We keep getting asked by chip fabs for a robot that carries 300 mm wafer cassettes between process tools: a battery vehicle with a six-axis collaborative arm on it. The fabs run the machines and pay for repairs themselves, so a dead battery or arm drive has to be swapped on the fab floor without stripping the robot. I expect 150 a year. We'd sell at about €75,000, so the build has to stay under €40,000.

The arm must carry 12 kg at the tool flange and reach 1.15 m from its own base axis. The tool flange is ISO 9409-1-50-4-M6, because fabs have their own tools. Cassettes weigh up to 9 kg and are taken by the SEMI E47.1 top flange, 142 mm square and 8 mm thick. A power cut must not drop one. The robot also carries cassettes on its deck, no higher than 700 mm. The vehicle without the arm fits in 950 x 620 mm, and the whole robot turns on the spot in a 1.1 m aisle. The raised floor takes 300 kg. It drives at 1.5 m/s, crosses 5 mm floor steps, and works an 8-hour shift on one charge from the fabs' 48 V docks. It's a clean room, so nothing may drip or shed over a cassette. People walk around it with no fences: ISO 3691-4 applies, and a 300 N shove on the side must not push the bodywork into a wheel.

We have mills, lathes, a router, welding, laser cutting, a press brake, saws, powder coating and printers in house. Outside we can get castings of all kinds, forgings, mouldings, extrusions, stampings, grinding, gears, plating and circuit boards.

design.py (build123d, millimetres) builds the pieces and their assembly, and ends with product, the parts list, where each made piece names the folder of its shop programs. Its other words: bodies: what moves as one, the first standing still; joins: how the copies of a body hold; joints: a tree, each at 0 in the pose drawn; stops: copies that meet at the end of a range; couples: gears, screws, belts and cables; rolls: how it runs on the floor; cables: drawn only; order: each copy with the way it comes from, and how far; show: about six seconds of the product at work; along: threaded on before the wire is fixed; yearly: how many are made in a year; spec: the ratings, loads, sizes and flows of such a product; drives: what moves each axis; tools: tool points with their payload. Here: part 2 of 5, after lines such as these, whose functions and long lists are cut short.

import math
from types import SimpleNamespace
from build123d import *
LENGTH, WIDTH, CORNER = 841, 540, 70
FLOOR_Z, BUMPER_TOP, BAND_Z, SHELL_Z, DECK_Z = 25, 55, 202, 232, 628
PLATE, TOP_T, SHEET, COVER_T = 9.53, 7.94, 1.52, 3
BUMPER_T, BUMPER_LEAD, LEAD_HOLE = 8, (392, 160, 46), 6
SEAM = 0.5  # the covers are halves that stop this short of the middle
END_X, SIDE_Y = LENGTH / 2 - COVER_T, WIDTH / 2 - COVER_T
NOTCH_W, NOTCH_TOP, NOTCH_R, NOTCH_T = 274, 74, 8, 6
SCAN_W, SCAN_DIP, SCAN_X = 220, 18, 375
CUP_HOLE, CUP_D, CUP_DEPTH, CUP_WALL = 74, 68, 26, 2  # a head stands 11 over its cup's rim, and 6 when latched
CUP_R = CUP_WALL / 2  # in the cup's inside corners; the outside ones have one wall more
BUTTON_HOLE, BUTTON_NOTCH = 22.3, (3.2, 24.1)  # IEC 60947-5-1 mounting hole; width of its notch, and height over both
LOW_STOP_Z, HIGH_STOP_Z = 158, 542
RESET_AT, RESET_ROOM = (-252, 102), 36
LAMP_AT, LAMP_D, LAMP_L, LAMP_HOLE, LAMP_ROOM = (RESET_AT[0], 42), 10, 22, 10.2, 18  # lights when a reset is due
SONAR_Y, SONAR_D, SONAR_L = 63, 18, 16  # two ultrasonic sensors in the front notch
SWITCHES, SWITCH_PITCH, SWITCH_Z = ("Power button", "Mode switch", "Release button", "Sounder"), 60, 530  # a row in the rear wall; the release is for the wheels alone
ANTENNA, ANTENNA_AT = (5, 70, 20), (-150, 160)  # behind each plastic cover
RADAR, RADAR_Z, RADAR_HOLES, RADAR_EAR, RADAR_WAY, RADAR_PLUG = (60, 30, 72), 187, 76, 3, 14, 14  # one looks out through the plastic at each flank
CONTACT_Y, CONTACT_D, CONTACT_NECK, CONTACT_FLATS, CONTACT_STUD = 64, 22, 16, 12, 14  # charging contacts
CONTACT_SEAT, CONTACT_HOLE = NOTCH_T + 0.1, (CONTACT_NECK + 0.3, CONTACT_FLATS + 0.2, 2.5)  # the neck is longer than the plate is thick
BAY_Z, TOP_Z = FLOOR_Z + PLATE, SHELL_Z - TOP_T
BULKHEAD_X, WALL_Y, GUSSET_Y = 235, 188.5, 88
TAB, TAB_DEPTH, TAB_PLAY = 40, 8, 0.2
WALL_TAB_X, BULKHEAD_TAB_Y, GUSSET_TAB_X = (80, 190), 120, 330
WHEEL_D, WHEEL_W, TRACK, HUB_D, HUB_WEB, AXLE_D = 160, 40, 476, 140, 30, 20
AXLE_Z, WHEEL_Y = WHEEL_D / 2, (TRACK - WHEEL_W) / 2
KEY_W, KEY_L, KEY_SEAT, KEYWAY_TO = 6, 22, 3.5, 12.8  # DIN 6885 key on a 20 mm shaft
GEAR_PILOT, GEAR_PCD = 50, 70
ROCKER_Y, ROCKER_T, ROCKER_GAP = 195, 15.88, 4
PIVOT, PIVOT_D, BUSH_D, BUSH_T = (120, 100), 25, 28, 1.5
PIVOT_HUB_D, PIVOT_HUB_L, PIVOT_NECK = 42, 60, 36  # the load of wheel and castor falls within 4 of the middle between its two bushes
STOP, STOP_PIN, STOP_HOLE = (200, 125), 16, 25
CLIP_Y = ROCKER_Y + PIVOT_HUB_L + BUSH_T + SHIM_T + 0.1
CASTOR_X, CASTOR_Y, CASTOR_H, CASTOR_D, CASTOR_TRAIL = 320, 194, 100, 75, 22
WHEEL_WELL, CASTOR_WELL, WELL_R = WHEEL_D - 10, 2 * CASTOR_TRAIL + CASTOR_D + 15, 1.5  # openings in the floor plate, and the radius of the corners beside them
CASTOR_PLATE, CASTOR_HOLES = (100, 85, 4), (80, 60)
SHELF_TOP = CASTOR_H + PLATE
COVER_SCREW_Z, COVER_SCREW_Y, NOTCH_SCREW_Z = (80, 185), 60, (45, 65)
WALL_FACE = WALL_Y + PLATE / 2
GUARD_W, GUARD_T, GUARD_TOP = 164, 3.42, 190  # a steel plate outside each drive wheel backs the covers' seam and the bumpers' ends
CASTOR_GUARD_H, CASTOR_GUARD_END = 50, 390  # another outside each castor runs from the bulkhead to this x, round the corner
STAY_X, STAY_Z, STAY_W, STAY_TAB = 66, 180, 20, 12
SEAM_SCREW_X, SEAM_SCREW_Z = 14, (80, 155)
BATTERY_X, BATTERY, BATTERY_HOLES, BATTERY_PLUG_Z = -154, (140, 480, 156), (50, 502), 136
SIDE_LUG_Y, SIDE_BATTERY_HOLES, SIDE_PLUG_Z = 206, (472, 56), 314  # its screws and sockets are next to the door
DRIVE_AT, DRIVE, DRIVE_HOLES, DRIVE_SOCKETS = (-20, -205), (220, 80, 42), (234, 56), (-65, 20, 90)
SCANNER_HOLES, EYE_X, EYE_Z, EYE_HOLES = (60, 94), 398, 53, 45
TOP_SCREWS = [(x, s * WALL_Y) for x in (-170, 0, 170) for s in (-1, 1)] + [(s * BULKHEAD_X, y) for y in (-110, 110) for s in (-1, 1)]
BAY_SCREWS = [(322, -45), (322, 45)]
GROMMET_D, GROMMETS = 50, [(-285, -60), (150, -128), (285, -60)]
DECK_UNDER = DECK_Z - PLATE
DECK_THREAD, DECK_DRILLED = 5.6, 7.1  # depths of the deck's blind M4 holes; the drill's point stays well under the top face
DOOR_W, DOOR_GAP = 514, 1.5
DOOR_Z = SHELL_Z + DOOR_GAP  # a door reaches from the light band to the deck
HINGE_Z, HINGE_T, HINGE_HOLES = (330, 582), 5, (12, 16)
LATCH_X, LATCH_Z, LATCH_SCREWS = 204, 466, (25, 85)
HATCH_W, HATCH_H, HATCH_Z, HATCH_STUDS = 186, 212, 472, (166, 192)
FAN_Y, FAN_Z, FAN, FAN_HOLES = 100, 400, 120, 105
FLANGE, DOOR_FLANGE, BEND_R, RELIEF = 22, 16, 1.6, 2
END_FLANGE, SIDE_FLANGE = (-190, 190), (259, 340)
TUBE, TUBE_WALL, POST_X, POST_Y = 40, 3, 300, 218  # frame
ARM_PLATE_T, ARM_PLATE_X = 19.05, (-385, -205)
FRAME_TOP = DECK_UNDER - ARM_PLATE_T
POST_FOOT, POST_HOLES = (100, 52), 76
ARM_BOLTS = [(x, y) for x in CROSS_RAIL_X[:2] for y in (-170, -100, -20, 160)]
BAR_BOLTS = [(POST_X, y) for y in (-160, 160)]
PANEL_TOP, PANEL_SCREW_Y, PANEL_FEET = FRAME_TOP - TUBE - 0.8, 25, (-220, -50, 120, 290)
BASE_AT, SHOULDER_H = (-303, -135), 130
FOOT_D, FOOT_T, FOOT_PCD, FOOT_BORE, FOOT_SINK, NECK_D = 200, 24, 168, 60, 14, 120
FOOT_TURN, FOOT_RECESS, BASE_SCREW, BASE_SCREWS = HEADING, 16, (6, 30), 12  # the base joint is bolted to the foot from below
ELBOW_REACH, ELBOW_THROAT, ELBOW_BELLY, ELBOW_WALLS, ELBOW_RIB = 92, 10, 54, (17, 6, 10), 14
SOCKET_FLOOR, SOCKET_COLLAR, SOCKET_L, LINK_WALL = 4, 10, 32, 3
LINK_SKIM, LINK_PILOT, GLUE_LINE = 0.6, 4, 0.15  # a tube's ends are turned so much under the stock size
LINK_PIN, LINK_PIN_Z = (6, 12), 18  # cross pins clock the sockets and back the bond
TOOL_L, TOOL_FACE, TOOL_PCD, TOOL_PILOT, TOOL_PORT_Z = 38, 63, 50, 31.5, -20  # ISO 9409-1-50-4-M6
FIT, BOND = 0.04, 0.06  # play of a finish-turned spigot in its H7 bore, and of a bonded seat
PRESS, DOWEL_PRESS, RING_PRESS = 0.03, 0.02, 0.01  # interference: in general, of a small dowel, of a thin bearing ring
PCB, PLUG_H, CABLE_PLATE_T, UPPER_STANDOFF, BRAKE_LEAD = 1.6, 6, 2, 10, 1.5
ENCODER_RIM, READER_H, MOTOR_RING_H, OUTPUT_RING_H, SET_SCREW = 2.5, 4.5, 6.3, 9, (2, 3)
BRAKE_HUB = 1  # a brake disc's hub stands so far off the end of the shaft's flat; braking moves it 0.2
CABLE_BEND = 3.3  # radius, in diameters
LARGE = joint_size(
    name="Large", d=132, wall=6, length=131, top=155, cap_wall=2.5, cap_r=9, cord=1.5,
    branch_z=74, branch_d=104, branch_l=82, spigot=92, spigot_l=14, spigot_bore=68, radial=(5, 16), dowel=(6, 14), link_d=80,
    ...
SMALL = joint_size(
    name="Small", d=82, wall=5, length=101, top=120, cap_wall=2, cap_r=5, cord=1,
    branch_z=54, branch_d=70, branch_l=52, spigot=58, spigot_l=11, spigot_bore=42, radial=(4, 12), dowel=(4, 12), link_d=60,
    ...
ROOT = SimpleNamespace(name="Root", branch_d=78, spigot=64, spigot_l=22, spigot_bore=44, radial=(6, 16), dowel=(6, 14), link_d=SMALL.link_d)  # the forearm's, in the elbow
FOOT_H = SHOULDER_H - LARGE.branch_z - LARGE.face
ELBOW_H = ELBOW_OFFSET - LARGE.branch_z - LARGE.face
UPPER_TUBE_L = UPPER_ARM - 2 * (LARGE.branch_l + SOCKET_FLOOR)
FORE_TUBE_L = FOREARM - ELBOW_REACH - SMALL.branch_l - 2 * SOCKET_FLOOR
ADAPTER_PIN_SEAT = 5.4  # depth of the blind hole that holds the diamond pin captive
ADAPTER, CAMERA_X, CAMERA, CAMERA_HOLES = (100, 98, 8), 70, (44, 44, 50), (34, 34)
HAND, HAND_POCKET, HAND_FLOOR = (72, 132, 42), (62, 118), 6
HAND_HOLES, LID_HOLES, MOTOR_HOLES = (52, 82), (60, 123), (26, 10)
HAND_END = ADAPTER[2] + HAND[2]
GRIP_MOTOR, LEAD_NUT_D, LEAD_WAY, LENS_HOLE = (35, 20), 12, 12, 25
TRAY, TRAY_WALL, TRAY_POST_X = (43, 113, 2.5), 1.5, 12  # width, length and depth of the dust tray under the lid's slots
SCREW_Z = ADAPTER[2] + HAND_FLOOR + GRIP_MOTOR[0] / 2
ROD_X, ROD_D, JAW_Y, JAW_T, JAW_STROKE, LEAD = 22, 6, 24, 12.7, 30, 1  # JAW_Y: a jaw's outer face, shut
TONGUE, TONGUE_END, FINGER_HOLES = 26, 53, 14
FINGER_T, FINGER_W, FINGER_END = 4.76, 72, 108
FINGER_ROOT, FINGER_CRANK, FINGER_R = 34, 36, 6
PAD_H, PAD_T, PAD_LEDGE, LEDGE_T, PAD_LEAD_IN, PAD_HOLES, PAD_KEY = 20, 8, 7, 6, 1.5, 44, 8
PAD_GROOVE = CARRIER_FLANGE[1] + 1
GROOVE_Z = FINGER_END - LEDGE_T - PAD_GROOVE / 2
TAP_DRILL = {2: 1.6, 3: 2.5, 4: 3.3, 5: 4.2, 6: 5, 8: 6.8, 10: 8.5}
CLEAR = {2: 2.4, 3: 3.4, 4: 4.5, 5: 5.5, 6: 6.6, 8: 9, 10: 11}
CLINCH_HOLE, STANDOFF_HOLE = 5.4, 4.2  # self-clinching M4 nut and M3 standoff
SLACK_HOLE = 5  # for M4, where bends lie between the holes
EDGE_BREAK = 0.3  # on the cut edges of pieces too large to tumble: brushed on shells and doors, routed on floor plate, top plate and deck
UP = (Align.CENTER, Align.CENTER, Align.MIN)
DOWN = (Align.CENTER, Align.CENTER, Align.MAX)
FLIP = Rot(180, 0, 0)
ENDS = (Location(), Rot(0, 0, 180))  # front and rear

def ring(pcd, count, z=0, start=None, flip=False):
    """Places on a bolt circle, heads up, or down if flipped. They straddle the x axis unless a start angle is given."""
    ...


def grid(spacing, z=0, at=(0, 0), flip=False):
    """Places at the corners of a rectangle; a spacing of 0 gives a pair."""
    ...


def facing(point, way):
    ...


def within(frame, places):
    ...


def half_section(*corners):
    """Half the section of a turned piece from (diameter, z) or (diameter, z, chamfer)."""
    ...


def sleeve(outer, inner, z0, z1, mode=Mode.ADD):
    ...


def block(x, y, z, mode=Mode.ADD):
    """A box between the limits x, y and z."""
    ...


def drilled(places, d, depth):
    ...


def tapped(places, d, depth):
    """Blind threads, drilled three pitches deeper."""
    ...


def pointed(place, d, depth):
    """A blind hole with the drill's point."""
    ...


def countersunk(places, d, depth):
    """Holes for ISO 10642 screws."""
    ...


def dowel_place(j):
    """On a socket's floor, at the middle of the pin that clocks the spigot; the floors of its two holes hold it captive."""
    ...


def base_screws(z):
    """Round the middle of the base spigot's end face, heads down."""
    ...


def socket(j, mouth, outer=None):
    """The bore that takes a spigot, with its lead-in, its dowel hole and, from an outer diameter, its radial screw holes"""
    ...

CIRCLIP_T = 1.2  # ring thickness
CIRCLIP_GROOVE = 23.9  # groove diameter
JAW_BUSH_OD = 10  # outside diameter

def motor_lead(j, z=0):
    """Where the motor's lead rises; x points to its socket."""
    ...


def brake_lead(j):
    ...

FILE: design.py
def make_rotor(j):
    with BuildPart() as rotor:
        revolve(half_section((j.rotor_bore, -2, 0.4), (j.gap_d - 1.2, -2), (j.gap_d - 1.2, j.stack + 2), (j.rotor_bore, j.stack + 2)), Axis.Z)
        with Locations(*ring(j.gap_d - 1.2, 20, j.stack / 2)):
            Box(4, 0.6, j.stack + 4, mode=Mode.SUBTRACT)  # between the magnets
    return rotor.part


def make_brake(j):
    with BuildPart() as brake:
        with BuildSketch():
            with PolarLocations(j.brake_pcd / 2 - 3, 3, 30):
                SlotCenterToCenter(6, 7.5)
        extrude(amount=3)
        sleeve(j.brake_d, 0, 0, j.brake_h)
        drilled([Pos(0, 0, j.brake_h)], j.rear[0] + 4.6, j.brake_h)
        sleeve(j.brake_d - 3, 0, 3.3, 5.7, Mode.SUBTRACT)
        drilled(ring(j.brake_pcd, 3, 3, 30), CLEAR[3], 3)
    return brake.part


def make_brake_disc(j):
    rear = j.rear[0]
    with BuildPart() as disc:
        sleeve(rear + 4, 0, BRAKE_HUB, j.brake_h - BRAKE_HUB)
        sleeve(j.brake_d - 4, 0, 3.5, 5.5)
        with BuildSketch():
            Circle((rear - 0.4 + BOND) / 2)
            with Locations((rear - 1.17, 0)):
                Rectangle(rear, rear, mode=Mode.SUBTRACT)
        extrude(amount=j.brake_h, mode=Mode.SUBTRACT)
    return disc.part


def set_screw_place(bore, height):
    """On the head of the screw in an encoder ring's hub, when its point bears on the shaft."""
    return facing((0, -(bore - FIT) / 2 - SET_SCREW[1], height - 2), (0, -1, 0))


def make_encoder_ring(j, bore, height):
    hub = bore + 2 * SET_SCREW[1]
    with BuildPart() as magnet:
        revolve(half_section((bore, 0, 0.15), (j.encoder_d, 0), (j.encoder_d, ENCODER_RIM), (hub, ENCODER_RIM), (hub, height), (bore, height)), Axis.Z)
        drilled([set_screw_place(bore, height) * Pos(0, 0, 1)], SET_SCREW[0], SET_SCREW[1] + 2)
    return magnet.part


def make_encoder_reader(j):
    with BuildPart() as reader:
        block((j.encoder_d / 2 + 0.3, j.encoder_d / 2 + 6), (-5, 5), (0, READER_H))
    return reader.part


def plug_rooms(j):
    """The mouths of a row of three sockets round their contacts: plus round at +y, the bus a trapezoid, minus square. No plug enters another's socket."""
    with BuildSketch() as rooms:
        with Locations((0, j.plug)):
            Circle(0.4 * j.plug)
        Trapezoid(0.85 * j.plug, 0.6 * j.plug, 75)
        with Locations((0, -j.plug)):
            Rectangle(0.7 * j.plug, 0.7 * j.plug)
        with GridLocations(0, j.plug, 1, 3):
            Circle(0.2 * j.plug, mode=Mode.SUBTRACT)
    return rooms.sketch


def make_joint_drive(j):
    """A round servo drive with every socket on top. The leads from below come up through notches, which their plugs pass."""
    with BuildPart() as board:
        sleeve(j.spline_d, j.encoder_d + 0.6, 0, PCB)  # it lifts off over the encoders' rings
        drilled(ring(j.tie_pcd, 3, PCB), 3.2, PCB)
        row, mouth = 1.5 * j.plug, j.groove_x - j.loop
        block((mouth, j.d), (-row, row), (0, PCB), Mode.SUBTRACT)
        for x in (-2 * j.loop, mouth - PLUG_H / 2):  # plus, bus and minus: toward the bore, and toward the branch
            with Locations((x, 0, PCB)), GridLocations(0, j.plug, 1, 3):
                Box(PLUG_H, j.plug - 0.2, PLUG_H, align=UP)
        for face in (Pos(-2 * j.loop, 0, PCB + PLUG_H) * Rot(0, 0, 180), Pos(mouth, 0, PCB + PLUG_H / 2) * Rot(0, 90, 0)):
            extrude(face * plug_rooms(j), amount=1 - PLUG_H, mode=Mode.SUBTRACT)
        for lead, d in ((motor_lead(j), j.lead), (brake_lead(j), BRAKE_LEAD)):
            with Locations(lead):
                block((-d / 2 - 1, CABLE_BEND * d), (-d / 2 - 1.5, d / 2 + 1.5), (0, PCB), Mode.SUBTRACT)
                block((CABLE_BEND * d, CABLE_BEND * d + PLUG_H), (-d / 2 - 1.5, d / 2 + 1.5), (PCB, PCB + PLUG_H))
        with Locations((0, 0, PCB)):
            for first in (34, -66):  # the bridge
                with PolarLocations(0.34 * j.spline_d, 3, first, 48):
                    Box(0.09 * j.spline_d, 0.07 * j.spline_d, 2, align=UP)
            with PolarLocations(0.33 * j.spline_d, 2, 148, 180):
                Cylinder(0.05 * j.spline_d, PLUG_H, align=UP)
            with PolarLocations(0.39 * j.spline_d, 1, 270):
                Box(10, 10, 1.4, align=UP)
    return board.part


def make_cable_liner(j):
    """Keeps the twisting cables off the metal; it stands proud at each end of the bore."""
    with BuildPart() as liner:
        sleeve(j.tube_bore - BOND, j.tube_bore - 1, 2 - j.face, j.output_ring_z + OUTPUT_RING_H + 0.5)
    return liner.part


def make_o_ring(j):
    with BuildPart() as seal:
        Torus((j.cord_seat + j.cord) / 2, j.cord / 2)
    return seal.part


# ================================================================ links
def foot_holes(count, z=0):
    """The foot's four screws or two dowels; the screws straddle the branch of the parked arm."""
    return ring(FOOT_PCD, count, z, 180 / count + FOOT_TURN)


def make_foot():
    with BuildPart() as foot:
        revolve(half_section((NECK_D, 0, 0.5), (FOOT_D, 0, 0.5), (FOOT_D, FOOT_T, 2), (FOOT_PCD - 22, FOOT_T), (NECK_D, FOOT_H - LARGE.spigot_l), (NECK_D, FOOT_H, 0.5),
                             (FOOT_BORE, FOOT_H), (FOOT_BORE, FOOT_RECESS, 1), (NECK_D, FOOT_RECESS)), Axis.Z)
        socket(LARGE, Pos(0, 0, FOOT_H))
        drilled(base_screws(FOOT_RECESS), CLEAR[BASE_SCREW[0]], FOOT_H)
        drilled(foot_holes(4, FOOT_T), CLEAR[10], FOOT_T)
        drilled(foot_holes(4, FOOT_T), 18, FOOT_T - FOOT_SINK)
        drilled(foot_holes(2, FOOT_T), 8, FOOT_T)  # dowels
    return foot.part


ELBOW_MOUTH = Pos(ELBOW_REACH, 0, ELBOW_H) * Rot(0, 90, 0)


def elbow_form(hollow=False, past=0):
    """A quarter bend that narrows from the elbow joint to the forearm; hollow gives the room in it. Both ends run on by past."""
    start, end, lean = LARGE.spigot_l, NECK_D / 2 + ELBOW_THROAT, math.sqrt(0.5)
    wide, middle, narrow = (r - wall * hollow for r, wall in zip((NECK_D / 2, ELBOW_BELLY, ROOT.branch_d / 2), ELBOW_WALLS))
    slant = Vector(NECK_D / 2 - ELBOW_WALLS[1] * hollow, 0, ELBOW_WALLS[1] * hollow - ROOT.branch_d / 2)
    sections = [(Vector(0, 0, start), Vector(wide, 0, 0), wide), (Vector(0, 0, ELBOW_H), slant, middle), (Vector(end, 0, ELBOW_H), Vector(0, 0, -narrow), narrow)]
    weights = [[a * b for b in (1, lean, 1)] for a in (1, lean, 1)]
    quarters = [Face.make_bezier_surface([[centre + inward * a, centre + inward * a + Vector(0, r * b, 0), centre + Vector(0, r * b, 0)] for centre, inward, r in sections], weights)
                for a in (1, -1) for b in (1, -1)]
    first, last = Face(Wire.make_circle(wide, Plane.XY.offset(start))), Face(Wire.make_circle(narrow, Plane((end, 0, ELBOW_H), x_dir=(0, 0, 1), z_dir=(1, 0, 0))))
    with BuildPart() as form:
        add(Solid(Shell([*quarters, first, last])))
        extrude(first, amount=-start - past)
        extrude(last, amount=ELBOW_REACH - end + past)
        if hollow:  # a rib in the throat takes both dowels
            block((dowel_place(LARGE).position.X - ELBOW_RIB / 2, end), (-ELBOW_RIB / 2, ELBOW_RIB / 2), (start, ELBOW_H - dowel_place(ROOT).position.X + ELBOW_RIB / 2), Mode.SUBTRACT)
    return form.part


def make_elbow():
    with BuildPart() as elbow:
        add(elbow_form())
        add(elbow_form(hollow=True, past=1), mode=Mode.SUBTRACT)
        socket(LARGE, FLIP, NECK_D)
        socket(ROOT, ELBOW_MOUTH, ROOT.branch_d)
    return elbow.part


def link_holes(d, length):
    """The cross pins' holes of both ends, in one plane."""
    inset = LINK_PIN_Z - SOCKET_FLOOR
    return [place * Rot(0, 90, 0) for z in (inset, length - inset) for place in ring(d, 2, z)]


def link_tube(d, length):
    bore, seat, seat_l = d - 2 * LINK_WALL, d - LINK_SKIM, SOCKET_L - SOCKET_FLOOR
    with BuildPart() as tube:
        revolve(half_section((bore, 0), (seat, 0, 0.5), (seat, seat_l), (d, seat_l + 1), (d, length - seat_l - 1), (seat, length - seat_l), (seat, length, 0.5), (bore, length)), Axis.Z)
        drilled(link_holes(d, length), LINK_PIN[0], LINK_WALL + 1)
    return tube.part


def make_upper_arm_tube():
    return link_tube(LARGE.link_d, UPPER_TUBE_L)


def make_forearm_tube():
    return link_tube(SMALL.link_d, FORE_TUBE_L)


TOOL_PORT = Plane((0, SMALL.branch_d / 2, TOOL_PORT_Z), x_dir=(1, 0, 0), z_dir=(0, 1, 0)).location  # a quarter turn from the camera
PORT_PITCH, PORT_DEPTH, PORT_H, TOOL_PLUG = 1, 8, 7, (22, 14)  # M8 x 1 connector, IEC 61076-2-104


def make_tool_flange():
    with BuildPart() as flange:
        revolve(half_section((TOOL_PILOT, -TOOL_L, 0.5), (TOOL_FACE, -TOOL_L, 0.5), (TOOL_FACE, 6 - TOOL_L), (SMALL.branch_d, 6 - TOOL_L, 1), (SMALL.branch_d, 0, 0.5),
                             (TOOL_PILOT - 3, 0), (TOOL_PILOT - 3, 6 - TOOL_L), (TOOL_PILOT, 6 - TOOL_L)), Axis.Z)
        socket(SMALL, Location(), SMALL.branch_d)
        tapped(ring(TOOL_PCD, 4, -TOOL_L, flip=True), 6, 14)
        drilled(ring(TOOL_PCD, 1, -TOOL_L, flip=True), 6, 9)
        drilled([TOOL_PORT], 8, SMALL.branch_d / 2)  # M8 tool connector
    return flange.part


def make_tool_connector():
    with BuildPart() as connector:
        revolve(half_section((0, -PORT_DEPTH), (8, -PORT_DEPTH, 0.5), (8, 0), (11, 0), (11, PORT_H, 0.5), (8, PORT_H), (8, 1.5), (0, 1.5)), Axis.Z)
    return connector.part


def make_tool_plug():
    """Angled; its lead leaves along x"""
    reach, height = TOOL_PLUG
    with BuildPart() as plug:
        revolve(half_section((0, -5), (8, -5, 0.5), (8, 0), (10, 0), (10, 6), (9, 6), (9, height + 4.5, 1), (0, height + 4.5)), Axis.Z)
        with Locations(facing((0, 0, height), (1, 0, 0))):
            Cylinder(3.4, reach, align=UP)
    return plug.part


# ================================================================ gripper
def make_adapter_plate():
    length, width, thick = ADAPTER
    with BuildPart() as plate:
        with BuildSketch() as outline:
            tip, half = CAMERA_X + CAMERA[0] / 2 + 3, CAMERA[1] / 2 + 3
            Polygon((-length / 2, -width / 2), (length / 2 - 12, -width / 2), (tip, -half), (tip, half), (length / 2 - 12, width / 2), (-length / 2, width / 2), align=None)
            fillet(outline.vertices(), 6)
        extrude(amount=thick)
        revolve(half_section((0, -3), (TOOL_PILOT - FIT, -3, 0.4), (TOOL_PILOT - FIT, 0), (0, 0)), Axis.Z)
        drilled([Pos(0, 0, thick)], LEAD_WAY, thick + 3)
        drilled([Pos(CAMERA_X, 0, thick)], LENS_HOLE, thick)
        pointed(ring(TOOL_PCD, 1, flip=True)[0], LARGE.dowel[0] - DOWEL_PRESS, ADAPTER_PIN_SEAT)
        countersunk(ring(TOOL_PCD, 4, thick), 6, thick)
        countersunk(grid(HAND_HOLES, flip=True), 4, thick)
        countersunk(grid(CAMERA_HOLES, thick, (CAMERA_X, 0)), 3, thick)
    return plate.part


def make_gripper_body():
    with BuildPart() as body:
        with BuildSketch(Plane.XY.offset(ADAPTER[2])):
            RectangleRounded(HAND[0], HAND[1], 6)
        extrude(amount=HAND[2])
        with BuildSketch(Plane.XY.offset(HAND_END)):
            RectangleRounded(*HAND_POCKET, 7)
        extrude(amount=HAND_FLOOR - HAND[2], mode=Mode.SUBTRACT)
        drilled([Pos(0, 0, ADAPTER[2]) * FLIP], LEAD_WAY, HAND_FLOOR)
        drilled(grid(HAND_HOLES, ADAPTER[2], flip=True), 4, HAND_FLOOR)
        countersunk(grid(MOTOR_HOLES, ADAPTER[2], flip=True), 3, HAND_FLOOR)
        tapped(grid(LID_HOLES, HAND_END), 3, 8)
        drilled([facing((x, HAND[1] / 2, SCREW_Z), (0, 1, 0)) for x in (-ROD_X, ROD_X)], ROD_D + BOND / 2, HAND[1])
    return body.part


def make_gripper_lid():
    with BuildPart() as lid:
        with BuildSketch():
            RectangleRounded(HAND[0], HAND[1], 6)
            with GridLocations(0, 2 * JAW_Y - JAW_T + JAW_STROKE, 1, 2):
                RectangleRounded(TONGUE + 2, JAW_T + JAW_STROKE + 2, 1, mode=Mode.SUBTRACT)
            with GridLocations(*LID_HOLES, 2, 2):
                Circle(CLEAR[3] / 2, mode=Mode.SUBTRACT)
            with GridLocations(2 * TRAY_POST_X, 0, 2, 1):
                Circle(STANDOFF_HOLE / 2, mode=Mode.SUBTRACT)
        extrude(amount=SHEET)
    return lid.part


def make_gripper_tray():
    """Its floor lies on the lid's standoffs, at z = 0; its rim reaches back toward the lid."""
    width, length, deep = TRAY
    with BuildPart() as tray:
        with BuildSketch(Plane.XY.offset(-deep)):
            RectangleRounded(width, length, 5)
        extrude(amount=deep + TRAY_WALL)
        with BuildSketch(Plane.XY.offset(-deep)):
            RectangleRounded(width - 2 * TRAY_WALL, length - 2 * TRAY_WALL, 5 - TRAY_WALL)
        extrude(amount=deep, mode=Mode.SUBTRACT)
        drilled(grid((2 * TRAY_POST_X, 0), TRAY_WALL), CLEAR[3], TRAY_WALL)
    return tray.part


def finger_screws(y):
    return [facing((s * FINGER_HOLES / 2, y, JAW_T / 2), (0, 1, 0)) for s in (-1, 1)]


def pad_screws(z):
    return grid((PAD_HOLES, 0), z, (0, GROOVE_Z), True)


def make_jaw():
    """Jaw, finger and pad are drawn with y along the tool's axis and z toward the middle of the gripper."""
    with BuildPart() as jaw:
        with BuildSketch() as outline:
            with Locations((0, SCREW_Z)):
                Rectangle(2 * ROD_X + 16, 22)
                Rectangle(TONGUE, TONGUE_END - SCREW_Z, align=(Align.CENTER, Align.MIN))
            fillet(outline.vertices().filter_by_position(Axis.Y, 0, HAND_END), 4)
        extrude(amount=JAW_T)
        drilled([Pos(0, SCREW_Z, JAW_T)], LEAD_NUT_D, JAW_T)
        drilled(grid((2 * ROD_X, 0), JAW_T, (0, SCREW_Z)), JAW_BUSH_OD, JAW_T)  # H7: the bushes are sold oversize
        tapped(finger_screws(TONGUE_END), 4, 10.5)
    return jaw.part


def finger_blade(start):
    """A finger seen from the middle, from a height on its root to its tip."""
    shoulder = FINGER_END - PAD_H - 2
    half = [(FINGER_ROOT / 2, start), (FINGER_ROOT / 2, shoulder - 16), (FINGER_W / 2, shoulder), (FINGER_W / 2, FINGER_END)]
    with BuildSketch() as blade:
        Polygon(*half, *[(-x, y) for x, y in reversed(half)], align=None)
        fillet(blade.vertices().filter_by_position(Axis.Y, start + 1, FINGER_END), 3)
    return blade.sketch


def make_finger():
    """Its foot lies on the jaw's tongue and cranks it outward."""
    heel, back = JAW_T + 2, -FINGER_CRANK - FINGER_T
    with BuildPart() as finger:
        with BuildSketch(Plane.YZ) as side:
            Polygon((TONGUE_END, heel), (TONGUE_END, back), (FINGER_END, back), (FINGER_END, -FINGER_CRANK), (TONGUE_END + FINGER_T, -FINGER_CRANK), (TONGUE_END + FINGER_T, heel), align=None)
            outer, inner = side.vertices().sort_by_distance((TONGUE_END, back))[:2]
            fillet(outer, FINGER_R + FINGER_T)
            fillet(side.vertices().sort_by_distance(inner)[0], FINGER_R)
        extrude(amount=FINGER_W / 2, both=True)
        extrude(finger_blade(TONGUE_END), amount=-back, both=True, mode=Mode.INTERSECT)
        countersunk(finger_screws(TONGUE_END + FINGER_T) + pad_screws(back), 4, FINGER_T)
    return finger.part


PAD_KEY_AT = facing((0, FINGER_END, PAD_T - 1), (0, 1, 0))


def make_finger_pad():
    """The cassette's flange lies in its groove, between ledge and lip, and a pin across the groove enters the flange's notch."""
    with BuildPart() as pad:
        block((-FINGER_W / 2, FINGER_W / 2), (FINGER_END - PAD_H, FINGER_END), (0, PAD_T + PAD_LEDGE))
        block((-FINGER_W / 2, FINGER_W / 2), (GROOVE_Z - PAD_GROOVE / 2, GROOVE_Z + PAD_GROOVE / 2), (PAD_T, PAD_T + PAD_LEDGE), Mode.SUBTRACT)
        chamfer(pad.edges().filter_by(Axis.X).group_by(Axis.Z)[-1].sort_by(Axis.Y)[1:3], PAD_LEAD_IN)
        drilled(pad_screws(0), 4, PAD_T)
        drilled([PAD_KEY_AT], PAD_KEY - PRESS, PAD_H)
    return pad.part


def make_gripper_motor():
    side, length = GRIP_MOTOR
    with BuildPart() as motor:
        Box(side, length, side)
        chamfer(motor.edges().filter_by(Axis.Y), 1.5)
        drilled([facing((0, length / 2, 0), (0, 1, 0))], 6.1, length)
        drilled(grid(MOTOR_HOLES, -side / 2, flip=True), 3, 5)
        sleeve(7, 0, -side / 2 - HAND_FLOOR / 2, -side / 2)  # keyed socket for supply and bus
    return motor.part


def make_lead_nut():
    """Its flange takes the gripping force."""
    with BuildPart() as nut:
        revolve(half_section((6.1, -2), (LEAD_NUT_D + 4, -2), (LEAD_NUT_D + 4, 0), (LEAD_NUT_D + PRESS, 0), (LEAD_NUT_D + PRESS, JAW_T, 0.4), (6.1, JAW_T)), Axis.Z)
    return nut.part


def make_wrist_camera():
    with BuildPart() as camera:
        Box(*CAMERA, align=DOWN)
        fillet(camera.edges().filter_by(Axis.Z), 5)
        revolve(half_section((0, 0), (23, 0), (23, 4.5, 0.5), (18, 4.5), (16, 3), (0, 3)), Axis.Z)
        drilled(grid(CAMERA_HOLES), 3, 6)
    return camera.part


# ================================================================ chassis
def plan(inset=0):
    """The body's outline from above."""
    with BuildSketch() as outline:
        RectangleRounded(LENGTH - 2 * inset, WIDTH - 2 * inset, CORNER - inset)
    return outline.sketch


def skin(outer, inner, z0, z1):
    """The front half of a wall that follows the body's outline between two insets."""
    extrude(Pos(0, 0, z0) * (plan(outer) - plan(inner)), amount=z1 - z0)
    block((-LENGTH, SEAM), (-WIDTH, WIDTH), (0, DECK_Z), Mode.SUBTRACT)


def side_screws(y):
    return [facing((BULKHEAD_X, s * y, z), (0, s, 0)) for s in (-1, 1) for z in COVER_SCREW_Z]


def end_screws(x):
    return [facing((x, s * COVER_SCREW_Y, CASTOR_H + PLATE / 2), (1, 0, 0)) for s in (-1, 1)]


def flange_screws(z, flip=False):
    """The screws in one shell's lower or upper flanges."""
    x_end, y_side = LENGTH / 2 - FLANGE + 8, WIDTH / 2 - FLANGE + 8
    spots = [(x_end, y) for y in (-175, 175)] + [(SIDE_FLANGE[0] + 9, s * y_side) for s in (-1, 1)]
    return [Pos(x, y, z) * (FLIP if flip else Location()) for x, y in spots]


def flank_pair(x, y, *heights):
    """Places on the left flank, before and behind the middle, z outward and y upward."""
    return [Plane((s * x, y, z), x_dir=(-1, 0, 0), z_dir=(0, 1, 0)).location for s in (-1, 1) for z in heights]


def seam_screws(y):
    """Those of the front cover."""
    return [facing((SEAM_SCREW_X, s * y, z), (0, s, 0)) for s in (-1, 1) for z in SEAM_SCREW_Z]


def make_floor_plate():
    with BuildPart() as floor:
        with BuildSketch(Plane.XY.offset(FLOOR_Z)) as outline:
            add(plan(COVER_T + 0.3))
            with GridLocations(2 * CASTOR_X, 2 * CASTOR_Y, 2, 2):
                Circle(CASTOR_WELL / 2, mode=Mode.SUBTRACT)  # the web left outside carries the castor's guard
            with GridLocations(0, WIDTH, 1, 2):
                RectangleRounded(WHEEL_WELL, WIDTH - 2 * WHEEL_Y + 10, 8, mode=Mode.SUBTRACT)
                RectangleRounded(70, WIDTH - 2 * ROCKER_Y + 12, 8, mode=Mode.SUBTRACT)
                Rectangle(GUARD_W + 2 * TAB_PLAY, 2 * (COVER_T + GUARD_T), mode=Mode.SUBTRACT)  # the wheel guard's foot bears here
            for x in (WHEEL_WELL / 2, GUARD_W / 2 + TAB_PLAY):
                beside = outline.vertices().filter_by(lambda vertex: abs(abs(vertex.X) - x) < 0.01)
                fillet(beside.group_by(lambda vertex: abs(vertex.Y))[-1], WELL_R)
            with Locations(*grid((2 * GUSSET_TAB_X, 2 * GUSSET_Y)), *[(x, s * WALL_Y) for x in WALL_TAB_X for s in (-1, 1)]):
                Rectangle(TAB + 2 * TAB_PLAY, PLATE + 2 * TAB_PLAY, mode=Mode.SUBTRACT)
            with GridLocations(2 * BULKHEAD_X, 2 * BULKHEAD_TAB_Y, 2, 2):
                Rectangle(PLATE + 2 * TAB_PLAY, TAB + 2 * TAB_PLAY, mode=Mode.SUBTRACT)
        extrude(amount=PLATE)
        drilled(grid(BATTERY_HOLES, BAY_Z, (BATTERY_X, 0)), 6, PLATE)
        countersunk(grid((2 * EYE_X, EYE_HOLES), FLOOR_Z, flip=True), 4, PLATE)
    return floor.part


def make_side_wall():
    with BuildPart() as wall:
        with BuildSketch(Plane.XZ):
            with Locations((0, (BAY_Z + TOP_Z) / 2)):
                Rectangle(2 * BULKHEAD_X - PLATE, TOP_Z - BAY_Z)
            with Locations(*[(x, BAY_Z) for x in WALL_TAB_X]):
                Rectangle(TAB, 2 * TAB_DEPTH)
            with Locations((0, BAY_Z)):
                RectangleRounded(88, 184, 14, mode=Mode.SUBTRACT)  # motor arch
            with Locations((BATTERY_X - BATTERY[0] / 2, BAY_Z)):
                RectangleRounded(2 * BATTERY[0] + 4, 2 * BATTERY[2] + 8, 5, mode=Mode.SUBTRACT)  # the battery slides through here
            with Locations((-STAY_X, STAY_Z), (STAY_X, STAY_Z)):
                Rectangle(PLATE + 2 * TAB_PLAY, STAY_TAB + 2 * TAB_PLAY, mode=Mode.SUBTRACT)
            with Locations((0, RADAR_Z)):
                Circle(RADAR_WAY / 2, mode=Mode.SUBTRACT)
        extrude(amount=PLATE / 2, both=True)
        for (x, z), d in ((PIVOT, PIVOT_D), (STOP, STOP_PIN - PRESS)):
            drilled([facing((x, PLATE / 2, z), (0, 1, 0))], d, PLATE)
        drilled(flank_pair(RADAR_HOLES / 2, PLATE / 2, RADAR_Z), 4, PLATE)
        tapped([Pos(x, 0, TOP_Z) for x, y in TOP_SCREWS if y == WALL_Y], 5, 10)
    return wall.part


def make_guard_stay():
    """Stands out from a side wall, over the wheel; y runs from the wall's face."""
    reach = SIDE_Y - GUARD_T - WALL_FACE
    with BuildPart() as stay:
        with BuildSketch(Plane.YZ):
            Rectangle(reach, STAY_W, align=(Align.MIN, Align.CENTER))
            Rectangle(2 * TAB_DEPTH, STAY_TAB)
        extrude(amount=PLATE / 2, both=True)
        tapped([facing((0, reach, 0), (0, 1, 0))], 4, 10.5)
    return stay.part


def make_wheel_guard():
    """Hangs on two stays, and bears on the floor plate's edge before and behind the wheel."""
    with BuildPart() as guard:
        with BuildSketch(Plane.XZ.offset(-SIDE_Y)):
            with Locations((0, FLOOR_Z)):
                RectangleRounded(GUARD_W, GUARD_TOP - FLOOR_Z, 2, align=(Align.CENTER, Align.MIN))
            with Locations((0, RADAR_Z)):
                RectangleRounded(RADAR[0] + 8, RADAR[1] + 6, 3, mode=Mode.SUBTRACT)
        extrude(amount=GUARD_T)
        countersunk(flank_pair(STAY_X, SIDE_Y, STAY_Z), 4, GUARD_T)
        drilled(flank_pair(SEAM_SCREW_X, SIDE_Y, *SEAM_SCREW_Z), 4, GUARD_T)
    return guard.part


def make_castor_guard():
    """Stands on the floor plate's edge. Drawn about its middle height: turned over, it serves the other side."""
    with BuildPart() as guard:
        extrude(plan(COVER_T + 0.3) - plan(COVER_T + 0.3 + GUARD_T), amount=CASTOR_GUARD_H / 2, both=True)
        block((BULKHEAD_X + PLATE / 2, CASTOR_GUARD_END), (0, WIDTH), (-CASTOR_GUARD_H, CASTOR_GUARD_H), Mode.INTERSECT)
    return guard.part


def make_bulkhead():
    with BuildPart() as bulkhead:
        with BuildSketch(Plane.YZ.offset(BULKHEAD_X)):
            with Locations((0, (BAY_Z + TOP_Z) / 2)):
                Rectangle(2 * SIDE_Y, TOP_Z - BAY_Z)
            with Locations((-BULKHEAD_TAB_Y, BAY_Z), (BULKHEAD_TAB_Y, BAY_Z)):
                Rectangle(TAB, 2 * TAB_DEPTH)
            with Locations((-SIDE_Y, STOP[1]), (SIDE_Y, STOP[1])):
                RectangleRounded(2 * (SIDE_Y - ROCKER_Y + ROCKER_GAP), 66, 4, mode=Mode.SUBTRACT)  # the rocker passes here, or at the rear the battery's leads
            with Locations((-SIDE_Y, TOP_Z), (SIDE_Y, TOP_Z)):
                RectangleRounded(44, 2 * (TOP_Z - BAND_Z), 4, mode=Mode.SUBTRACT)  # the light strip passes here
        extrude(amount=PLATE / 2, both=True)
        tapped([Pos(x, y, TOP_Z) for x, y in TOP_SCREWS if x == BULKHEAD_X], 5, 10)
        tapped(side_screws(SIDE_Y), 4, 10.5)
    return bulkhead.part


def make_gusset():
    root, tip = BULKHEAD_X + PLATE / 2, END_X - NOTCH_T
    with BuildPart() as gusset:
        with BuildSketch(Plane.XZ):
            with Locations((root, BAY_Z)):
                Rectangle(tip - root, CASTOR_H - BAY_Z, align=Align.MIN)
            with Locations((GUSSET_TAB_X, BAY_Z)):
                Rectangle(TAB, 2 * TAB_DEPTH)
            with Locations((BUMPER_LEAD[0] - 4, BAY_Z)):
                RectangleRounded(16, 36, 5, mode=Mode.SUBTRACT)  # the bumper's lead
        extrude(amount=PLATE / 2, both=True)
        tapped([facing((tip, 0, z), (1, 0, 0)) for z in NOTCH_SCREW_Z], 4, 8)
    return gusset.part


def shelf(width, castors):
    root = BULKHEAD_X + PLATE / 2
    with BuildPart() as plate:
        with BuildSketch(Plane.XY.offset(CASTOR_H)) as outline:
            with Locations(((root + END_X) / 2, 0)):
                Rectangle(END_X - root, width)
            fillet(outline.vertices().group_by(Axis.X)[-1], 55 if castors else 5)
            with Locations((GROMMETS[-1][0], 0)):
                RectangleRounded(56, 140, 12, mode=Mode.SUBTRACT)  # cables
        extrude(amount=PLATE)
        drilled(grid(SCANNER_HOLES, SHELF_TOP, (SCAN_X, 0)), 5, PLATE)
        tapped(end_screws(END_X), 4, 10.5)
        for y in castors:
            drilled(grid(CASTOR_HOLES, SHELF_TOP, (CASTOR_X, y)), 8, PLATE)
    return plate.part


def make_front_shelf():
    return shelf(2 * GUSSET_Y + 24, ())


def make_rear_shelf():
    return shelf(2 * CASTOR_Y + CASTOR_PLATE[1], (-CASTOR_Y, CASTOR_Y))

def make_top_plate():
    with BuildPart() as top:
        with BuildSketch(Plane.XY.offset(TOP_Z)):
            add(plan(COVER_T))
            with Locations(*GROMMETS):
                Circle(GROMMET_D / 2, mode=Mode.SUBTRACT)
        extrude(amount=TOP_T)
        countersunk([Pos(x, y, SHELL_Z) for x, y in TOP_SCREWS], 5, TOP_T)
        drilled([post * hole for post in grid((2 * POST_X, 2 * POST_Y), SHELL_Z) for hole in grid((POST_HOLES, 0))], 8, TOP_T)
        drilled([end * hole for end in ENDS for hole in flange_screws(SHELL_Z) + [Pos(x, y, SHELL_Z) for x, y in BAY_SCREWS]], 4, TOP_T)
        drilled([Pos(x, PANEL_SCREW_Y, SHELL_Z) for x in PANEL_FEET] + grid(DRIVE_HOLES, SHELL_Z, DRIVE_AT), 4, TOP_T)
        drilled(grid(SIDE_BATTERY_HOLES, SHELL_Z, (0, SIDE_LUG_Y)), 6, TOP_T)
    return top.part


# ================================================================ running gear
AXLE = Pos(0, 0, AXLE_Z) * Rot(-90, 0, 0)  # z along the left axle


def make_rocker():
    with BuildPart() as rocker:
        with BuildSketch(Plane.XZ) as outline:
            Polygon((0, AXLE_Z - 44), (PIVOT[0] + 20, PIVOT[1] - 30), (BULKHEAD_X - 10, SHELF_TOP), (CASTOR_X + 25, SHELF_TOP), (CASTOR_X + 25, SHELF_TOP + 16),
                    (STOP[0], STOP[1] + 24), (0, AXLE_Z + 44), align=None)
            fillet(outline.vertices().filter_by_position(Axis.X, 1, BULKHEAD_X), 40)
            with Locations((0, AXLE_Z)):
                Circle(44)
        extrude(amount=ROCKER_T / 2, both=True)
        for (x, z), d in (((0, AXLE_Z), GEAR_PILOT), (PIVOT, PIVOT_NECK + TAB_PLAY), (STOP, STOP_HOLE)):
            drilled([facing((x, ROCKER_T / 2, z), (0, 1, 0))], d, ROCKER_T)
        drilled(within(AXLE, ring(GEAR_PCD, 4, ROCKER_T / 2)), CLEAR[5], ROCKER_T)
    return rocker.part


def make_rocker_hub():
    """Its neck stands in the rocker; the bore takes a bush at each end."""
    with BuildPart() as hub:
        revolve(half_section((BUSH_D, 0, 0.8), (PIVOT_NECK, 0, 0.5), (PIVOT_NECK, ROCKER_T), (PIVOT_HUB_D, ROCKER_T), (PIVOT_HUB_D, PIVOT_HUB_L, 1), (BUSH_D, PIVOT_HUB_L, 0.8)), Axis.Z)
    return hub.part


def make_castor_pad():
    with BuildPart() as pad:
        with BuildSketch():
            RectangleRounded(CASTOR_HOLES[0] + 25, CASTOR_HOLES[1] + 25, 8)
        extrude(amount=PLATE)
        drilled(grid(CASTOR_HOLES, PLATE), 8, PLATE)
    return pad.part


def make_cross_shaft():
    d, end = PIVOT_D - FIT, CLIP_Y + 5
    with BuildPart() as shaft:
        revolve(half_section((0, -end), (d, -end, 1), (d, end, 1), (0, end)), Axis.Z)
        for s in (-1, 1):
            sleeve(PIVOT_D, CIRCLIP_GROOVE, s * CLIP_Y, s * (CLIP_Y + CIRCLIP_T + 0.1), Mode.SUBTRACT)  # DIN 471 grooves
    return shaft.part


def make_wheel_hub():
    with BuildPart() as hub:
        revolve(half_section((AXLE_D, 0, 0.8), (HUB_D, 0, 0.5), (HUB_D, WHEEL_W, 0.5), (HUB_D - 16, WHEEL_W, 0.5), (HUB_D - 16, HUB_WEB), (AXLE_D, HUB_WEB, 0.5)), Axis.Z)
        block((0, KEYWAY_TO), (-KEY_W / 2, KEY_W / 2), (0, WHEEL_W), Mode.SUBTRACT)
    return hub.part


def make_tread():
    with BuildPart() as tread:
        revolve(half_section((HUB_D, 0), (WHEEL_D - 1.2, 0, 1.5), (WHEEL_D, WHEEL_W / 2), (WHEEL_D - 1.2, WHEEL_W, 1.5), (HUB_D, WHEEL_W)), Axis.Z)
    return tread.part


HUB_SEAT = WHEEL_Y - ROCKER_Y  # from the gearbox's face to the shaft's shoulder
AXLE_END = HUB_SEAT + HUB_WEB - 0.5


def make_gearmotor():
    with BuildPart() as case:
        for side, z0, z1 in ((70, -62, 0), (60, -150, -62), (56, -176, -150)):  # gearbox, motor with brake, encoder
            with BuildSketch(Plane.XY.offset(z0)):
                RectangleRounded(side, side, 8)
            extrude(amount=z1 - z0)
        revolve(half_section((0, 0), (GEAR_PILOT - FIT, 0), (GEAR_PILOT - FIT, 14, 0.8), (0, 14)), Axis.Z)
        block((28, 42), (-12, 12), (-150, -130))
        drilled([Pos(0, 0, 14)], 25.1, 44)
        drilled(ring(GEAR_PCD, 4), 5, 12)
    return case.part


def make_gearmotor_shaft():
    with BuildPart() as shaft:
        revolve(half_section((0, -29.9), (25, -29.9), (25, HUB_SEAT), (AXLE_D, HUB_SEAT), (AXLE_D, AXLE_END, 0.8), (0, AXLE_END)), Axis.Z)
        with Locations((AXLE_D / 2 - KEY_SEAT, 0, HUB_SEAT + HUB_WEB / 2)):
            add(make_key(), mode=Mode.SUBTRACT)
        drilled([Pos(0, 0, AXLE_END)], 8, 19)
    return shaft.part


def make_key():
    with BuildPart() as key:
        with BuildSketch(Plane.YZ):
            SlotOverall(KEY_L, KEY_W, rotation=90)
        extrude(amount=KEY_W)
    return key.part


def make_castor_plate():
    with BuildPart() as plate:
        with BuildSketch():
            RectangleRounded(*CASTOR_PLATE[:2], 7)
        extrude(amount=-CASTOR_PLATE[2])
        sleeve(62, 0, -10, 0)
        sleeve(16, 0, -18.2, -10)
        sleeve(24, 0, -21, -18.2)
        drilled(grid(CASTOR_HOLES), CLEAR[8], CASTOR_PLATE[2])
    return plate.part


CASTOR_AXLE = Pos(-CASTOR_TRAIL, 0, CASTOR_D / 2 - CASTOR_H) * Rot(-90, 0, 0)


def make_castor_fork():
    low = CASTOR_D / 2 - CASTOR_H
    with BuildPart() as fork:
        with BuildSketch(Plane.XZ):
            Polygon((-CASTOR_TRAIL - 12, low), (10 - CASTOR_TRAIL, low - 6), (22, -18), (22, -14), (-28, -14), align=None)
            with Locations((-CASTOR_TRAIL, low)):
                Circle(12)
        extrude(amount=23, both=True)
        block((-50, 50), (-19, 19), (-CASTOR_H, -18), Mode.SUBTRACT)
        sleeve(64, 0, -18, -10.1)
        drilled([Location()], 16.1, 19)
        with Locations(CASTOR_AXLE):
            Cylinder(5, 46)
    return fork.part


def make_castor_wheel():
    with BuildPart() as wheel:
        revolve(half_section((10.1, -18.8), (30, -18.8), (34, -9), (52, -9), (55, -16), (CASTOR_D, -16, 2), (CASTOR_D, 16, 2), (55, 16), (52, 9), (34, 9), (30, 18.8), (10.1, 18.8)), Axis.Z)
    return wheel.part


# ================================================================ lower covers
def corner(z, side):
    """On the front corner's skin, z outward and y upward. Side 1 is the left corner."""
    out = Vector(1, side, 0).normalized()
    return Plane(Vector(LENGTH / 2 - CORNER, side * (WIDTH / 2 - CORNER), z) + out * CORNER, x_dir=Vector(0, 0, 1).cross(out), z_dir=out).location


def corner_hole(place, thickness):
    """A round hole of the flat blank, as it lies once the corner is rolled."""
    with BuildPart() as hole:
        for depth in (-14, 2):
            with BuildSketch(Plane(place * Pos(0, 0, depth))):
                with BuildLine():
                    turns = [k * math.pi / 12 for k in range(24)]
                    Spline([((CORNER + depth) * math.tan(CUP_HOLE / 2 * math.cos(t) / (CORNER - thickness / 2)), CUP_HOLE / 2 * math.sin(t)) for t in turns], periodic=True)
                make_face()
        loft(ruled=True)
    return hole.part


DIP_R = (SCAN_W ** 2 / 4 + SCAN_DIP ** 2) / (2 * SCAN_DIP)
DIP_AXIS = facing((LENGTH / 2 + 1, 0, BAND_Z - SCAN_DIP + DIP_R), (1, 0, 0))


def make_lower_cover():
    with BuildPart() as cover:
        skin(0, COVER_T, FLOOR_Z, BAND_Z)
        with BuildSketch(Plane.YZ.offset(LENGTH / 2)):
            RectangleRounded(NOTCH_W, 2 * NOTCH_TOP, NOTCH_R)
        extrude(amount=-COVER_T, mode=Mode.SUBTRACT)
        drilled([DIP_AXIS], 2 * DIP_R, 10)
        add(corner_hole(corner(LOW_STOP_Z, 1), COVER_T), mode=Mode.SUBTRACT)
        drilled(side_screws(WIDTH / 2) + seam_screws(WIDTH / 2) + end_screws(LENGTH / 2), SLACK_HOLE, COVER_T)
        drilled([facing((LENGTH / 2, s * BUMPER_LEAD[1], BUMPER_LEAD[2]), (1, 0, 0)) for s in (-1, 1)], LEAD_HOLE, COVER_T)  # behind the bumper
    return cover.part


def make_light_band():
    """One quarter, drawn about its middle height: turned over, it serves the other side."""
    with BuildPart() as band:
        half = (SHELL_Z - BAND_Z) / 2 - 0.25
        extrude(plan() - plan(COVER_T), amount=half, both=True)
        block((SEAM, LENGTH), (SCAN_W / 2, WIDTH), (-half, half), Mode.INTERSECT)
    return band.part


def make_light_strip():
    with BuildPart() as strip:
        extrude(plan(10) - plan(18), amount=6, both=True)
        block((5, LENGTH), (SCAN_W / 2 + 12, WIDTH), (-6, 6), Mode.INTERSECT)
    return strip.part


def make_bumper():
    half = (BUMPER_TOP - FLOOR_Z) / 2
    with BuildPart() as bumper:
        extrude(plan(-BUMPER_T), amount=half, both=True)
        fillet(bumper.edges().group_by(Axis.Z)[0] + bumper.edges().group_by(Axis.Z)[-1], BUMPER_T - 2)
        extrude(plan(), amount=half, both=True, mode=Mode.SUBTRACT)
        block((SEAM, LENGTH), (NOTCH_W / 2, WIDTH), (-half, half), Mode.INTERSECT)
    return bumper.part


def make_scanner_bay():
    """Lines the opening in the light band; its floor follows the dip in the cover."""
    wall, deep, mouth = 2, 84, END_X - 0.3
    radius = (SCAN_W ** 2 / 4 + deep ** 2) / (2 * deep)
    with BuildPart() as room:
        with BuildSketch(Plane.XY.offset(SHELL_Z)):
            with Locations((mouth - deep + radius, 0)):
                Circle(radius)
        extrude(amount=-60)
        with Locations(DIP_AXIS):
            Cylinder(DIP_R, 2 * LENGTH, mode=Mode.INTERSECT)
    with BuildPart() as bay:
        with BuildSketch(Plane.XY.offset(TOP_Z)):
            with Locations((mouth - deep + radius, 0)):
                Circle(radius + wall)
        extrude(amount=-60)
        with Locations(DIP_AXIS):
            Cylinder(DIP_R + wall, 2 * LENGTH, mode=Mode.INTERSECT)
        with BuildSketch(Plane.XY.offset(TOP_Z)):
            with Locations(*[(x + 12, y) for x, y in BAY_SCREWS]):
                SlotCenterToCenter(24, 14)
        extrude(amount=-3)
        add(room.part, mode=Mode.SUBTRACT)
        block((mouth, LENGTH), (-WIDTH, WIDTH), (0, DECK_Z), Mode.SUBTRACT)
        drilled([Pos(SCAN_X, 0, BAND_Z)], 68, 30)
        drilled([Pos(x, y, TOP_Z) for x, y in BAY_SCREWS], CLEAR[4], 3)
    return bay.part


def cup_section(inset):
    """The cup's outside, or with its wall as inset the room in it; 1.5 degrees of draft."""
    d, floor, taper = CUP_D - 2 * inset, inset - CUP_DEPTH - CUP_WALL, 2 * math.tan(math.radians(1.5))
    with BuildSketch(Plane.XZ) as section:
        Polygon((0, floor), ((d + floor * taper) / 2, floor), ((d + 5 * taper) / 2, 5), (0, 5), align=None)
        fillet(section.vertices().sort_by_distance((d / 2, floor))[0], CUP_R + CUP_WALL - inset)
    return section.sketch


def make_button_cup():
    """Sinks a stop button into a corner; its rim lies on the skin."""
    with BuildPart() as cup:
        sleeve(CUP_HOLE + 8, 0, -15, 5)
        with Locations(Pos(0, 0, -CORNER) * Rot(90, 0, 0)):
            Cylinder(CORNER, 100, mode=Mode.SUBTRACT)
        revolve(cup_section(0), Axis.Z)
        with Locations(Pos(0, 0, -CORNER) * Rot(90, 0, 0)):
            Cylinder(CORNER + CUP_WALL, 100, mode=Mode.INTERSECT)
        revolve(cup_section(CUP_WALL), Axis.Z, mode=Mode.SUBTRACT)
        mouth, root = cup.edges().filter_by(GeomType.BSPLINE).sort_by(SortBy.LENGTH)[:2]
        fillet(root, CUP_R)
        fillet(mouth, CUP_R + CUP_WALL)
        drilled([Location()], BUTTON_HOLE, 2 * CUP_DEPTH)
        block((-BUTTON_NOTCH[0] / 2, BUTTON_NOTCH[0] / 2), (0, BUTTON_NOTCH[1] - BUTTON_HOLE / 2), (-2 * CUP_DEPTH, 0), Mode.SUBTRACT)
    return cup.part


def notch_screws():
    return [facing((END_X, s * GUSSET_Y, z), (1, 0, 0)) for s in (-1, 1) for z in NOTCH_SCREW_Z]


def notch_pair(y):
    """On a notch plate's face, z outward and x upward."""
    return [Plane((END_X, s * y, EYE_Z), x_dir=(0, 0, 1), z_dir=(1, 0, 0)).location for s in (1, -1)]


def notch_plate(y, hole):
    with BuildPart() as plate:
        with BuildSketch(Plane.YZ.offset(END_X)):
            with Locations((0, BAY_Z + 0.3)):
                RectangleRounded(NOTCH_W + 12, NOTCH_TOP + 6 - BAY_Z, 2, align=(Align.CENTER, Align.MIN))
            with Locations((0, EYE_Z)):
                SlotOverall(80, 18, mode=Mode.SUBTRACT)  # the depth camera looks through here
        extrude(amount=-NOTCH_T)
        countersunk(notch_screws(), 4, NOTCH_T)
        for where in notch_pair(y):
            extrude(where * hole, amount=-NOTCH_T, mode=Mode.SUBTRACT)
    return plate.part


def make_front_notch_plate():
    with BuildSketch() as hole:
        Circle((SONAR_D + 0.3) / 2)
    return notch_plate(SONAR_Y, hole.sketch)


def make_rear_notch_plate():
    with BuildSketch() as hole:
        RectangleRounded(*CONTACT_HOLE)
    return notch_plate(CONTACT_Y, hole.sketch)


def make_charging_contact():
    """The nut clamps the lug on the end of the neck, metal to metal; the neck's flats keep it from turning in the plate"""
    end = -CONTACT_SEAT - CONTACT_STUD
    with BuildPart() as contact:
        revolve(half_section((0, end), (6, end, 0.7), (6, -CONTACT_SEAT), (CONTACT_NECK, -CONTACT_SEAT, 0.3), (CONTACT_NECK, 0), (CONTACT_D, 0), (CONTACT_D, 4, 1), (0, 4)), Axis.Z)
        for s in (-1, 1):
            block((-CONTACT_D, CONTACT_D), (s * CONTACT_FLATS / 2, s * CONTACT_D), (end, 0), Mode.SUBTRACT)
    return contact.part


def make_sonar():
    with BuildPart() as sensor:
        revolve(half_section((0, -SONAR_L), (SONAR_D, -SONAR_L, 0.5), (SONAR_D, 0), (24, 0), (24, 2.5, 1), (16, 2.5), (16, 1.5), (15, 1.5), (15, 2.5), (0, 2.5)), Axis.Z)
    return sensor.part


RADAR_PLACE = flank_pair(0, WALL_FACE, RADAR_Z)[0]


def make_radar():
    """z runs out from the side wall, which its socket passes"""
    width, height, depth = RADAR
    with BuildPart() as radar:
        for across, reach in ((width, depth), (RADAR_HOLES + 12, RADAR_EAR)):
            with BuildSketch():
                RectangleRounded(across, height, 4)
            extrude(amount=reach)
        sleeve(12, 0, -RADAR_PLUG, 0)  # keyed M12 socket
        drilled(grid((RADAR_HOLES, 0), RADAR_EAR), CLEAR[4], RADAR_EAR)
    return radar.part


def make_antenna():
    with BuildPart() as antenna:
        with BuildSketch(Plane.YZ):
            RectangleRounded(*ANTENNA[1:], 4)
        extrude(amount=-ANTENNA[0])
    return antenna.part


# ================================================================ cabinet
def bent_flange(origin, inward, up, span, length=FLANGE, thickness=SHEET, radius=BEND_R):
    """A flange with its bend. origin: on the wall's outer face at the flange's outer face; up: the way the wall runs from there."""
    plane = Plane(origin, x_dir=inward, z_dir=Vector(inward).cross(Vector(up)))
    outer = radius + thickness
    with BuildSketch(plane) as section:
        with Locations((outer, outer)):
            Circle(outer)
            Circle(radius, mode=Mode.SUBTRACT)
        Rectangle(outer, outer, align=Align.MIN, mode=Mode.INTERSECT)
        with Locations((outer, 0)):
            Rectangle(length - outer, thickness, align=Align.MIN)
    with Locations(plane.location):
        Box(thickness, outer, span, align=(Align.MIN, Align.MIN, Align.CENTER), mode=Mode.SUBTRACT)
        with Locations((0, 0, (span + RELIEF) / 2), (0, 0, -(span + RELIEF) / 2)):
            Box(thickness, outer + 1, RELIEF, align=(Align.MIN, Align.MIN, Align.CENTER), mode=Mode.SUBTRACT)
    extrude(section.sketch, amount=span / 2, both=True)


def cut_edges(panel):
    """The edges along a sheet panel's outline and windows, on both its sides."""
    narrow = panel.faces().filter_by(lambda face: 2 * face.area < SHEET * face.outer_wire().length)
    return narrow.edges().filter_by(lambda edge: not edge.is_closed and abs(edge.length - SHEET) > 0.01)


def hinge_place(z):
    """On the left wall at the door's front edge: z outward, y upward, x toward the door."""
    return Plane((DOOR_W / 2, WIDTH / 2, z), x_dir=(-1, 0, 0), z_dir=(0, 1, 0)).location


def hinge_screws(side, height=0):
    return [hinge_place(z) * hole for z in HINGE_Z for hole in grid((0, HINGE_HOLES[1]), height, (side * HINGE_HOLES[0], 0))]


END_WALL = Plane((LENGTH / 2, 0, 0), x_dir=(0, 1, 0), z_dir=(1, 0, 0)).location
LATCH = Plane((-LATCH_X, WIDTH / 2, LATCH_Z), x_dir=(-1, 0, 0), z_dir=(0, 1, 0)).location


def shell(openings):
    with BuildPart() as end:
        skin(0, SHEET, SHELL_Z, DECK_UNDER)
        block((0, (DOOR_W + DOOR_GAP) / 2), (-WIDTH, WIDTH), (0, DECK_Z), Mode.SUBTRACT)
        for z, up in ((SHELL_Z, 1), (DECK_UNDER, -1)):
            bent_flange((LENGTH / 2, 0, z), (-1, 0, 0), (0, 0, up), END_FLANGE[1] - END_FLANGE[0])
            for s in (-1, 1):
                bent_flange((sum(SIDE_FLANGE) / 2, s * WIDTH / 2, z), (0, -s, 0), (0, 0, up), SIDE_FLANGE[1] - SIDE_FLANGE[0])
        extrude(END_WALL * openings, amount=-SHEET, mode=Mode.SUBTRACT)
        chamfer(cut_edges(end), EDGE_BREAK)
        drilled(flange_screws(SHELL_Z + SHEET) + flange_screws(DECK_UNDER - SHEET, True), SLACK_HOLE, SHEET)
        drilled(hinge_screws(-1), CLINCH_HOLE, SHEET)
        add(corner_hole(corner(HIGH_STOP_Z, -1), SHEET), mode=Mode.SUBTRACT)
    return end.part


def hatch_openings():
    with BuildSketch() as openings:
        with Locations((0, HATCH_Z)):
            RectangleRounded(HATCH_W - 40, HATCH_H - 40, 8)
            with GridLocations(*HATCH_STUDS, 2, 2):
                Circle(CLEAR[4] / 2)
    return openings.sketch


def switch_place(name):
    """In the plane of an end wall."""
    return Pos((SWITCHES.index(name) - (len(SWITCHES) - 1) / 2) * SWITCH_PITCH, SWITCH_Z)


def rear_openings():
    with BuildSketch() as openings:
        with Locations((-FAN_Y, FAN_Z), (FAN_Y, FAN_Z)):
            with GridLocations(48, 10, 2, 10):
                SlotOverall(43, 5.5)
            with GridLocations(FAN_HOLES, FAN_HOLES, 2, 2):
                Circle(CLEAR[4] / 2)
        with Locations(*[switch_place(name) for name in SWITCHES]):
            Circle(BUTTON_HOLE / 2)
        with Locations(switch_place("Mode switch")):
            Rectangle(BUTTON_NOTCH[0], BUTTON_NOTCH[1] - BUTTON_HOLE / 2, align=(Align.CENTER, Align.MIN))
    return openings.sketch


def make_front_shell():
    return shell(hatch_openings())


def make_rear_shell():
    return shell(rear_openings())


def make_hatch():
    with BuildPart() as hatch:
        with BuildSketch():
            RectangleRounded(HATCH_W, HATCH_H, 6)
            with GridLocations(*HATCH_STUDS, 2, 2):
                Circle(2, mode=Mode.SUBTRACT)  # flush studs
        extrude(amount=SHEET)
    return hatch.part


def latch_screws():
    return [LATCH * Pos(0, -drop, -SHEET) * FLIP for drop in LATCH_SCREWS]


def make_door():
    width, top = DOOR_W - DOOR_GAP, DECK_UNDER - DOOR_GAP
    with BuildPart() as door:
        block((-width / 2, width / 2), (WIDTH / 2 - SHEET, WIDTH / 2), (DOOR_Z, top))
        for z, up in ((DOOR_Z, 1), (top, -1)):
            bent_flange((0, WIDTH / 2, z), (0, -1, 0), (0, 0, up), width, DOOR_FLANGE)
        chamfer(cut_edges(door), EDGE_BREAK)
        drilled(hinge_screws(1), CLINCH_HOLE, SHEET)
        drilled(latch_screws(), CLEAR[4], SHEET)
        drilled([LATCH], BUTTON_HOLE, SHEET)
    return door.part


def deck_screws():
    return [end * hole for end in ENDS for hole in flange_screws(DECK_UNDER, True)]


def make_deck():
    with BuildPart() as deck:
        extrude(Pos(0, 0, DECK_UNDER) * plan(), amount=PLATE)
        fillet(deck.edges().group_by(Axis.Z)[-1], 4)
        base = Pos(*BASE_AT, DECK_Z)
        drilled([base], FOOT_BORE, PLATE)
        drilled(within(base, foot_holes(4)), CLEAR[10], PLATE)
        drilled(within(base, foot_holes(2)), CLEAR[8], PLATE)
        drilled([Pos(*RESET_AT, DECK_Z)], BUTTON_HOLE, PLATE)
        drilled([Pos(*LAMP_AT, DECK_Z)], LAMP_HOLE, PLATE)
        drilled(deck_screws(), 4, DECK_THREAD)
        for where in deck_screws():
            pointed(where, TAP_DRILL[4], DECK_DRILLED)
    return deck.part


def make_arm_plate():
    with BuildPart() as plate:
        with BuildSketch(Plane.XY.offset(FRAME_TOP)):
            with Locations((sum(ARM_PLATE_X) / 2, 0)):
                Rectangle(ARM_PLATE_X[1] - ARM_PLATE_X[0], 2 * POST_Y + TUBE)
        extrude(amount=ARM_PLATE_T)
        base = Pos(*BASE_AT, DECK_UNDER)
        drilled([base], FOOT_BORE, ARM_PLATE_T)
        drilled([Pos(*RESET_AT, DECK_UNDER)], RESET_ROOM, ARM_PLATE_T)
        drilled([Pos(*LAMP_AT, DECK_UNDER)], LAMP_ROOM, ARM_PLATE_T)
        drilled(within(base, foot_holes(4)), 10, ARM_PLATE_T)
        drilled(within(base, foot_holes(2)), 8 - DOWEL_PRESS, ARM_PLATE_T)
        drilled([Pos(x, y, DECK_UNDER) for x, y in ARM_BOLTS], 8, ARM_PLATE_T)
    return plate.part


def make_deck_bar():
    with BuildPart() as bar:
        block((POST_X - TUBE / 2, POST_X + TUBE / 2), (-POST_Y, POST_Y), (FRAME_TOP, DECK_UNDER))
        drilled([Pos(x, y, DECK_UNDER) for x, y in BAR_BOLTS], 8, ARM_PLATE_T)
    return bar.part


# ================================================================ cabinet frame
POST_L, CROSS_RAIL_L = FRAME_TOP - TUBE - SHELL_Z - PLATE, 2 * POST_Y - TUBE


def square_tube(plane):
    with BuildSketch(plane) as section:
        RectangleRounded(TUBE, TUBE, TUBE_WALL + 1)
        RectangleRounded(TUBE - 2 * TUBE_WALL, TUBE - 2 * TUBE_WALL, 1, mode=Mode.SUBTRACT)
    return section.sketch
